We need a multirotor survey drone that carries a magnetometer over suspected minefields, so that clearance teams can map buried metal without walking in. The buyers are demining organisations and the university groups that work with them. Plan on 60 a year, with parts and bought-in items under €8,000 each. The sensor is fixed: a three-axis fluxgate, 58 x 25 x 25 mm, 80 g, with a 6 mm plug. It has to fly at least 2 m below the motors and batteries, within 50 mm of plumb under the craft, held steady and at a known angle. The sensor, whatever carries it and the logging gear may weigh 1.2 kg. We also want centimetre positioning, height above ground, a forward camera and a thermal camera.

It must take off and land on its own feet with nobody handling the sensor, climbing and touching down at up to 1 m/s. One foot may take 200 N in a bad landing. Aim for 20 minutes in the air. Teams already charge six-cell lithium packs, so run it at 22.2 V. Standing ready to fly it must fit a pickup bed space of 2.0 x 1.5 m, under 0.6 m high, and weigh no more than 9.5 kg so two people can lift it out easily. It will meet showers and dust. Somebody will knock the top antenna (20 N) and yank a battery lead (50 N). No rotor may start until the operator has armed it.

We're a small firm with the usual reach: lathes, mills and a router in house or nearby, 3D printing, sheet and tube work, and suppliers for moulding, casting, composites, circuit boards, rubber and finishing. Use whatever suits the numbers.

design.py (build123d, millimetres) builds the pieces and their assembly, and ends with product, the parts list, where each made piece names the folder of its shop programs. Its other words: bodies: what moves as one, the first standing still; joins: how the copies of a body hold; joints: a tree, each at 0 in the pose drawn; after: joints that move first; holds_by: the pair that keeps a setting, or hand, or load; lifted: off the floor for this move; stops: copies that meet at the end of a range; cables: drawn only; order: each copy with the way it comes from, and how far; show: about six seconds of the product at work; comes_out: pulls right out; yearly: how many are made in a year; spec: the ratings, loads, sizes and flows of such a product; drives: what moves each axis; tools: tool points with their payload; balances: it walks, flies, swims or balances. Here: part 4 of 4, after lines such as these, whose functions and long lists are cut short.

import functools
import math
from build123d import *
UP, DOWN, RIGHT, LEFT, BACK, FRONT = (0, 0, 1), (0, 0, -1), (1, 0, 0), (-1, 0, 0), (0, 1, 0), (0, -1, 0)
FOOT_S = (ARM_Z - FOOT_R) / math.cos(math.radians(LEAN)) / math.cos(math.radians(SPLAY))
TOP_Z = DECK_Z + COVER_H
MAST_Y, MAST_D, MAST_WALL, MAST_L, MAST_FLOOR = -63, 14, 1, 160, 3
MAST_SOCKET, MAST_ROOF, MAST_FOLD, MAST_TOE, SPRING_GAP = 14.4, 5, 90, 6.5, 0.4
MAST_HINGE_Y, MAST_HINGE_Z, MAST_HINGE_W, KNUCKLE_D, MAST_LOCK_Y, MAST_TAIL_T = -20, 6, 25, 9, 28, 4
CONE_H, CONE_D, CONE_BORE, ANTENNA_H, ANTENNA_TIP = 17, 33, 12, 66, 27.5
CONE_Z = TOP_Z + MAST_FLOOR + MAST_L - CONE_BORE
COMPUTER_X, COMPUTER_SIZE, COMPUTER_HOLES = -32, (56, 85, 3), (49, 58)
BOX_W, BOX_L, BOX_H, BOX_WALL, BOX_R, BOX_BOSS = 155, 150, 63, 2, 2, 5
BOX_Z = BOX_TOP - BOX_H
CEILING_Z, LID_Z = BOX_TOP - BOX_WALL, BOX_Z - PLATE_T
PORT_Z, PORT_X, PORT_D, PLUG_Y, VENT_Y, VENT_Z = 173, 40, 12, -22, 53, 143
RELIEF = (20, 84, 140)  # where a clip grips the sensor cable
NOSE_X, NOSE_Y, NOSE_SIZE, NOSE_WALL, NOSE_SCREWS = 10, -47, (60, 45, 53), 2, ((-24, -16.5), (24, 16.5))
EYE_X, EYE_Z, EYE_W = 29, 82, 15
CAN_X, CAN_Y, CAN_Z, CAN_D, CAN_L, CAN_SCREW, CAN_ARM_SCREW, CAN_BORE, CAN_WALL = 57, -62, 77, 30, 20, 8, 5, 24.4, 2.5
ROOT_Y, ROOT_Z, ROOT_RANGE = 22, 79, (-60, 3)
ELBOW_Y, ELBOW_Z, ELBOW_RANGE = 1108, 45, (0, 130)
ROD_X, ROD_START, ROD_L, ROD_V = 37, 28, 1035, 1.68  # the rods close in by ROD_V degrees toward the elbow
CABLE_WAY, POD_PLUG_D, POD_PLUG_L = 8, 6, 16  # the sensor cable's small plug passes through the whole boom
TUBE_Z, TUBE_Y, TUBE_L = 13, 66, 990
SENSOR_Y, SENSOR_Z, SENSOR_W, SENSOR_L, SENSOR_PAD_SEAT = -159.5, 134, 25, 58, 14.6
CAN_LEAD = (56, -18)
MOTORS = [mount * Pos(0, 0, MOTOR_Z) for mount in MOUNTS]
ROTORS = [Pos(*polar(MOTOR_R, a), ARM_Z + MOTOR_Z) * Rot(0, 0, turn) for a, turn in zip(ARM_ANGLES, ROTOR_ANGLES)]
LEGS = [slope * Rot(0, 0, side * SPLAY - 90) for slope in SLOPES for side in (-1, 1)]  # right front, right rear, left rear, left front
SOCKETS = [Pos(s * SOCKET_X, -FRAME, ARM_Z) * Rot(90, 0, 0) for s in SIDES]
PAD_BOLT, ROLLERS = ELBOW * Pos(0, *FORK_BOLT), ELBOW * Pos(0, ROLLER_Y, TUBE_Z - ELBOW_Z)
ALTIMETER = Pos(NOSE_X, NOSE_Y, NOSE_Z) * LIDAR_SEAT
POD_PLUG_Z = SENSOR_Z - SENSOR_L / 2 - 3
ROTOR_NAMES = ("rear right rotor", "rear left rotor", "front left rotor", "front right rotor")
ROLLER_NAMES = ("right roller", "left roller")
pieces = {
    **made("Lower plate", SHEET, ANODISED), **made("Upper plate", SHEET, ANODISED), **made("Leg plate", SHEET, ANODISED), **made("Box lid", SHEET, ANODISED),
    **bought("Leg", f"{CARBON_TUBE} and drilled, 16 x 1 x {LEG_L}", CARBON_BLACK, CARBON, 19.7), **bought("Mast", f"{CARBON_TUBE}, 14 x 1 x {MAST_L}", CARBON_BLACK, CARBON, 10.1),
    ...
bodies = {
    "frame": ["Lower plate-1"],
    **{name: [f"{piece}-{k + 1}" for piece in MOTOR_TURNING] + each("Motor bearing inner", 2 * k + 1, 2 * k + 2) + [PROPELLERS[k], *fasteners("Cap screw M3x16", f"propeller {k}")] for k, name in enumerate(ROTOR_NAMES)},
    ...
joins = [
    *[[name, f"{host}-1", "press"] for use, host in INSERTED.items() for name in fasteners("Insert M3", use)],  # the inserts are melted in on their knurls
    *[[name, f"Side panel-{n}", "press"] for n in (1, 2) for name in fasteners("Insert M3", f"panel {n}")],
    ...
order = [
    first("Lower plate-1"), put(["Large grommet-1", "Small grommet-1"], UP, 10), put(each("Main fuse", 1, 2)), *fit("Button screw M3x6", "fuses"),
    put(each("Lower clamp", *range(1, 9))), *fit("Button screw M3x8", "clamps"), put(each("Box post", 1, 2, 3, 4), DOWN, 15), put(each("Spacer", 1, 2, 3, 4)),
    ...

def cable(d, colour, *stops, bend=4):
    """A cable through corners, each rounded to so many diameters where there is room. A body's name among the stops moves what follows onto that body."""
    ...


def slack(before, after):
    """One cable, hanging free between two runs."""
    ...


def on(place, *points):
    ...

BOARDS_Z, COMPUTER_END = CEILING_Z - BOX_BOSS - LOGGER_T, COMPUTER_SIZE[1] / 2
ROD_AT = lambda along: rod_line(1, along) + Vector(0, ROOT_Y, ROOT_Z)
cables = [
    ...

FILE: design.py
    *[cable(2.5, "black", *start, (COMPUTER_X + x, -38, 150), (COMPUTER_X + x, -38, BOARDS_Z - 7.4)) for x, start in (
        (-9, [*on(ALTIMETER, (0, 2, 0), (0, 2, 14)), (NOSE_X - 2, NOSE_Y + 2, LID_Z - 12), (NOSE_X - 2, NOSE_Y + 2, BOX_Z + 12)]),
        (0, [(EYE_X, -59.5, EYE_Z), (EYE_X, -49, EYE_Z), (NOSE_X + 2, NOSE_Y - 2, LID_Z - 12), (NOSE_X + 2, NOSE_Y - 2, BOX_Z + 16)]),
        (9, [(CAN_X, CAN_Y + CAN_L / 2 - CAN_WALL, CAN_Z), (CAN_X, CAN_Y + 22, CAN_Z), (48, -44, 52), (44, -48, 14), (48, -26, 14), (*CAN_LEAD, 60), (*CAN_LEAD, LID_Z - 16), (*CAN_LEAD, BOX_Z + 16)]))],
    slack(cable(3, "black", (BOX_W / 2 + 33, PLUG_Y, PORT_Z), (124, PLUG_Y, PORT_Z), (122, 40, PORT_Z + 3), (84, 86, PORT_Z), (*RELIEF[:2], 166), (*RELIEF[:2], 112), (24, 104, 78), (32, 112, 44),
                "upper link", (ROD_X, 62, 42), (ROD_X, ROOT_Y + 16, 56), (ROD_X, ROOT_Y + 16, ROOT_Z), ROD_AT(30), ROD_AT(ROD_L + 44), (5, ELBOW_Y + 30, ROOT_Z - 14)),
          cable(3, "black", "lower link", (0, ELBOW_Y + 8, TUBE_Z), (0, TUBE_Y - 4, TUBE_Z), (0, 48, TUBE_Z + 9), (0, -104, 22), (0, SENSOR_Y, 70), (0, SENSOR_Y, POD_PLUG_Z + 5 - POD_PLUG_L))),
]


def spin(turns):
    return {name: turns * 360 * (-1 if k % 2 else 1) for k, name in enumerate(ROTOR_NAMES)}


UNSCREWED = 21 * 360

product = {
    "name": "Mine-survey quadcopter with a folding magnetometer boom",
    "yearly": 60,
    "pieces": pieces,
    "bodies": bodies,
    "joins": joins,
    "joints": [
        *[{"name": name, "type": "hinge", "on": "frame", "moves": name, "at": list(ROTORS[k].position), "axis": list(UP)} for k, name in enumerate(ROTOR_NAMES)],
        # Both boom hinges are unpowered: the boom opens by its weight as the craft climbs, and folds as it lands; a 90 N wave spring gives each 0.25 N m of friction.
        # In flight it lies on both stops, with the sensor plumb under the craft. Root and elbow open together, not in turn
        {"name": "boom root", "type": "hinge", "on": "frame", "moves": "upper link", "at": [0, ROOT_Y, ROOT_Z], "axis": list(RIGHT), "range": list(ROOT_RANGE), "after": {"boom elbow": ELBOW_RANGE[1]}, "lifted": True, "holds_by": "load"},
        {"name": "boom elbow", "type": "hinge", "on": "upper link", "moves": "lower link", "at": [0, ELBOW_Y, ELBOW_Z], "axis": list(RIGHT), "range": list(ELBOW_RANGE), "lifted": True, "holds_by": "load"},
        *[{"name": name, "type": "hinge", "on": "lower link", "moves": name, "at": list(ROLLERS.position), "axis": list(RIGHT)} for name in ROLLER_NAMES],
        # The mast folds forward for packing, once its thumb screw is out.
        {"name": "mast lock", "type": "screw", "on": "frame", "moves": "thumb screw", "at": [0, MAST_Y + MAST_LOCK_Y, TOP_Z], "axis": list(UP), "pitch": 0.5, "range": [0, UNSCREWED], "comes_out": True},
        {"name": "mast fold", "type": "hinge", "on": "frame", "moves": "mast", "at": [0, MAST_Y + MAST_HINGE_Y, TOP_Z + MAST_HINGE_Z], "axis": list(RIGHT), "range": [0, MAST_FOLD],
         "after": {"mast lock": UNSCREWED}, "holds_by": ["Thumb screw-1", "Mast foot-1"]},
    ],
    "stops": [
        {"joint": "boom root", "at": ROOT_RANGE[0], "between": ["Root yoke-1", "Buffer-1"]}, {"joint": "boom root", "at": ROOT_RANGE[1], "between": ["Root yoke-1", "Bumper-1"]},
        *[{"joint": "boom elbow", "at": end, "between": ["Elbow tongue-1", stop]} for end, stop in zip(ELBOW_RANGE, ("Elbow fork-1", "Elbow pad-1"))],
        *[{"joint": "mast fold", "at": end, "between": ["Mast foot-1", "Cover-1"]} for end in (0, MAST_FOLD)],
    ],
    # 210 rpm/V is 0.045 N m/A: 20 A in the windings gives the rated torque. The motor hovers at 2,680 rpm and 0.6 N m.
    # At full throttle on 22.2 V the propeller holds it to 3,740 rpm, 1.2 N m and 27 A, where the four lift twice the weight.
    "drives": [{"joint": name, "by": [f"Motor stator-{k + 1}", f"Motor rotor-{k + 1}"], "rated": 0.9, "peak": 1.2, "speed": 22400, "brake": False} for k, name in enumerate(ROTOR_NAMES)],
    "tools": [{"on": "Payload box-1", "at": [0, 0, BOX_Z], "payload_kg": 1.2}],
    "balances": True,
    "cables": cables,
    "order": order,
    "show": [
        {"move": spin(2), "seconds": 1.2},
        {"move": {**spin(8), "boom root": ROOT_RANGE[0], "boom elbow": ELBOW_RANGE[1]}, "seconds": 2, "steady": True},
        {"move": {**spin(12), "boom root": ROOT_RANGE[0] + 10}, "seconds": 1.2, "steady": True},
        {"move": {**spin(18), "boom root": 0, "boom elbow": 0}, "seconds": 2, "steady": True},
    ],
    # Loads: a rotor's full thrust, the boom meeting its stops in a 1 m/s climb, a knock on the antenna, a foot at a 1 m/s touch-down, and the pull on a battery plug.
    "spec": {"grams": 8400, "volts": 22.2, "watts": 800, "loads": [
        {"on": "Motor mount-1", "newtons": 40, "way": list(UP), "at": list(MOTORS[0].position)}, {"joint": "boom root", "newton_metres": 12}, {"joint": "boom elbow", "newton_metres": 6},
        {"on": "RTK antenna-1", "newtons": 20, "way": list(FRONT), "at": [0, MAST_Y, CONE_Z + CONE_H + ANTENNA_H]},
        {"on": "Foot-1", "newtons": 200, "way": list(UP), "at": list(on(LEGS[0], (FOOT_S, 0, 0))[0])}, {"on": "Battery socket-1", "newtons": 50, "way": list(FRONT), "at": list(SOCKETS[0].position)}]},
}
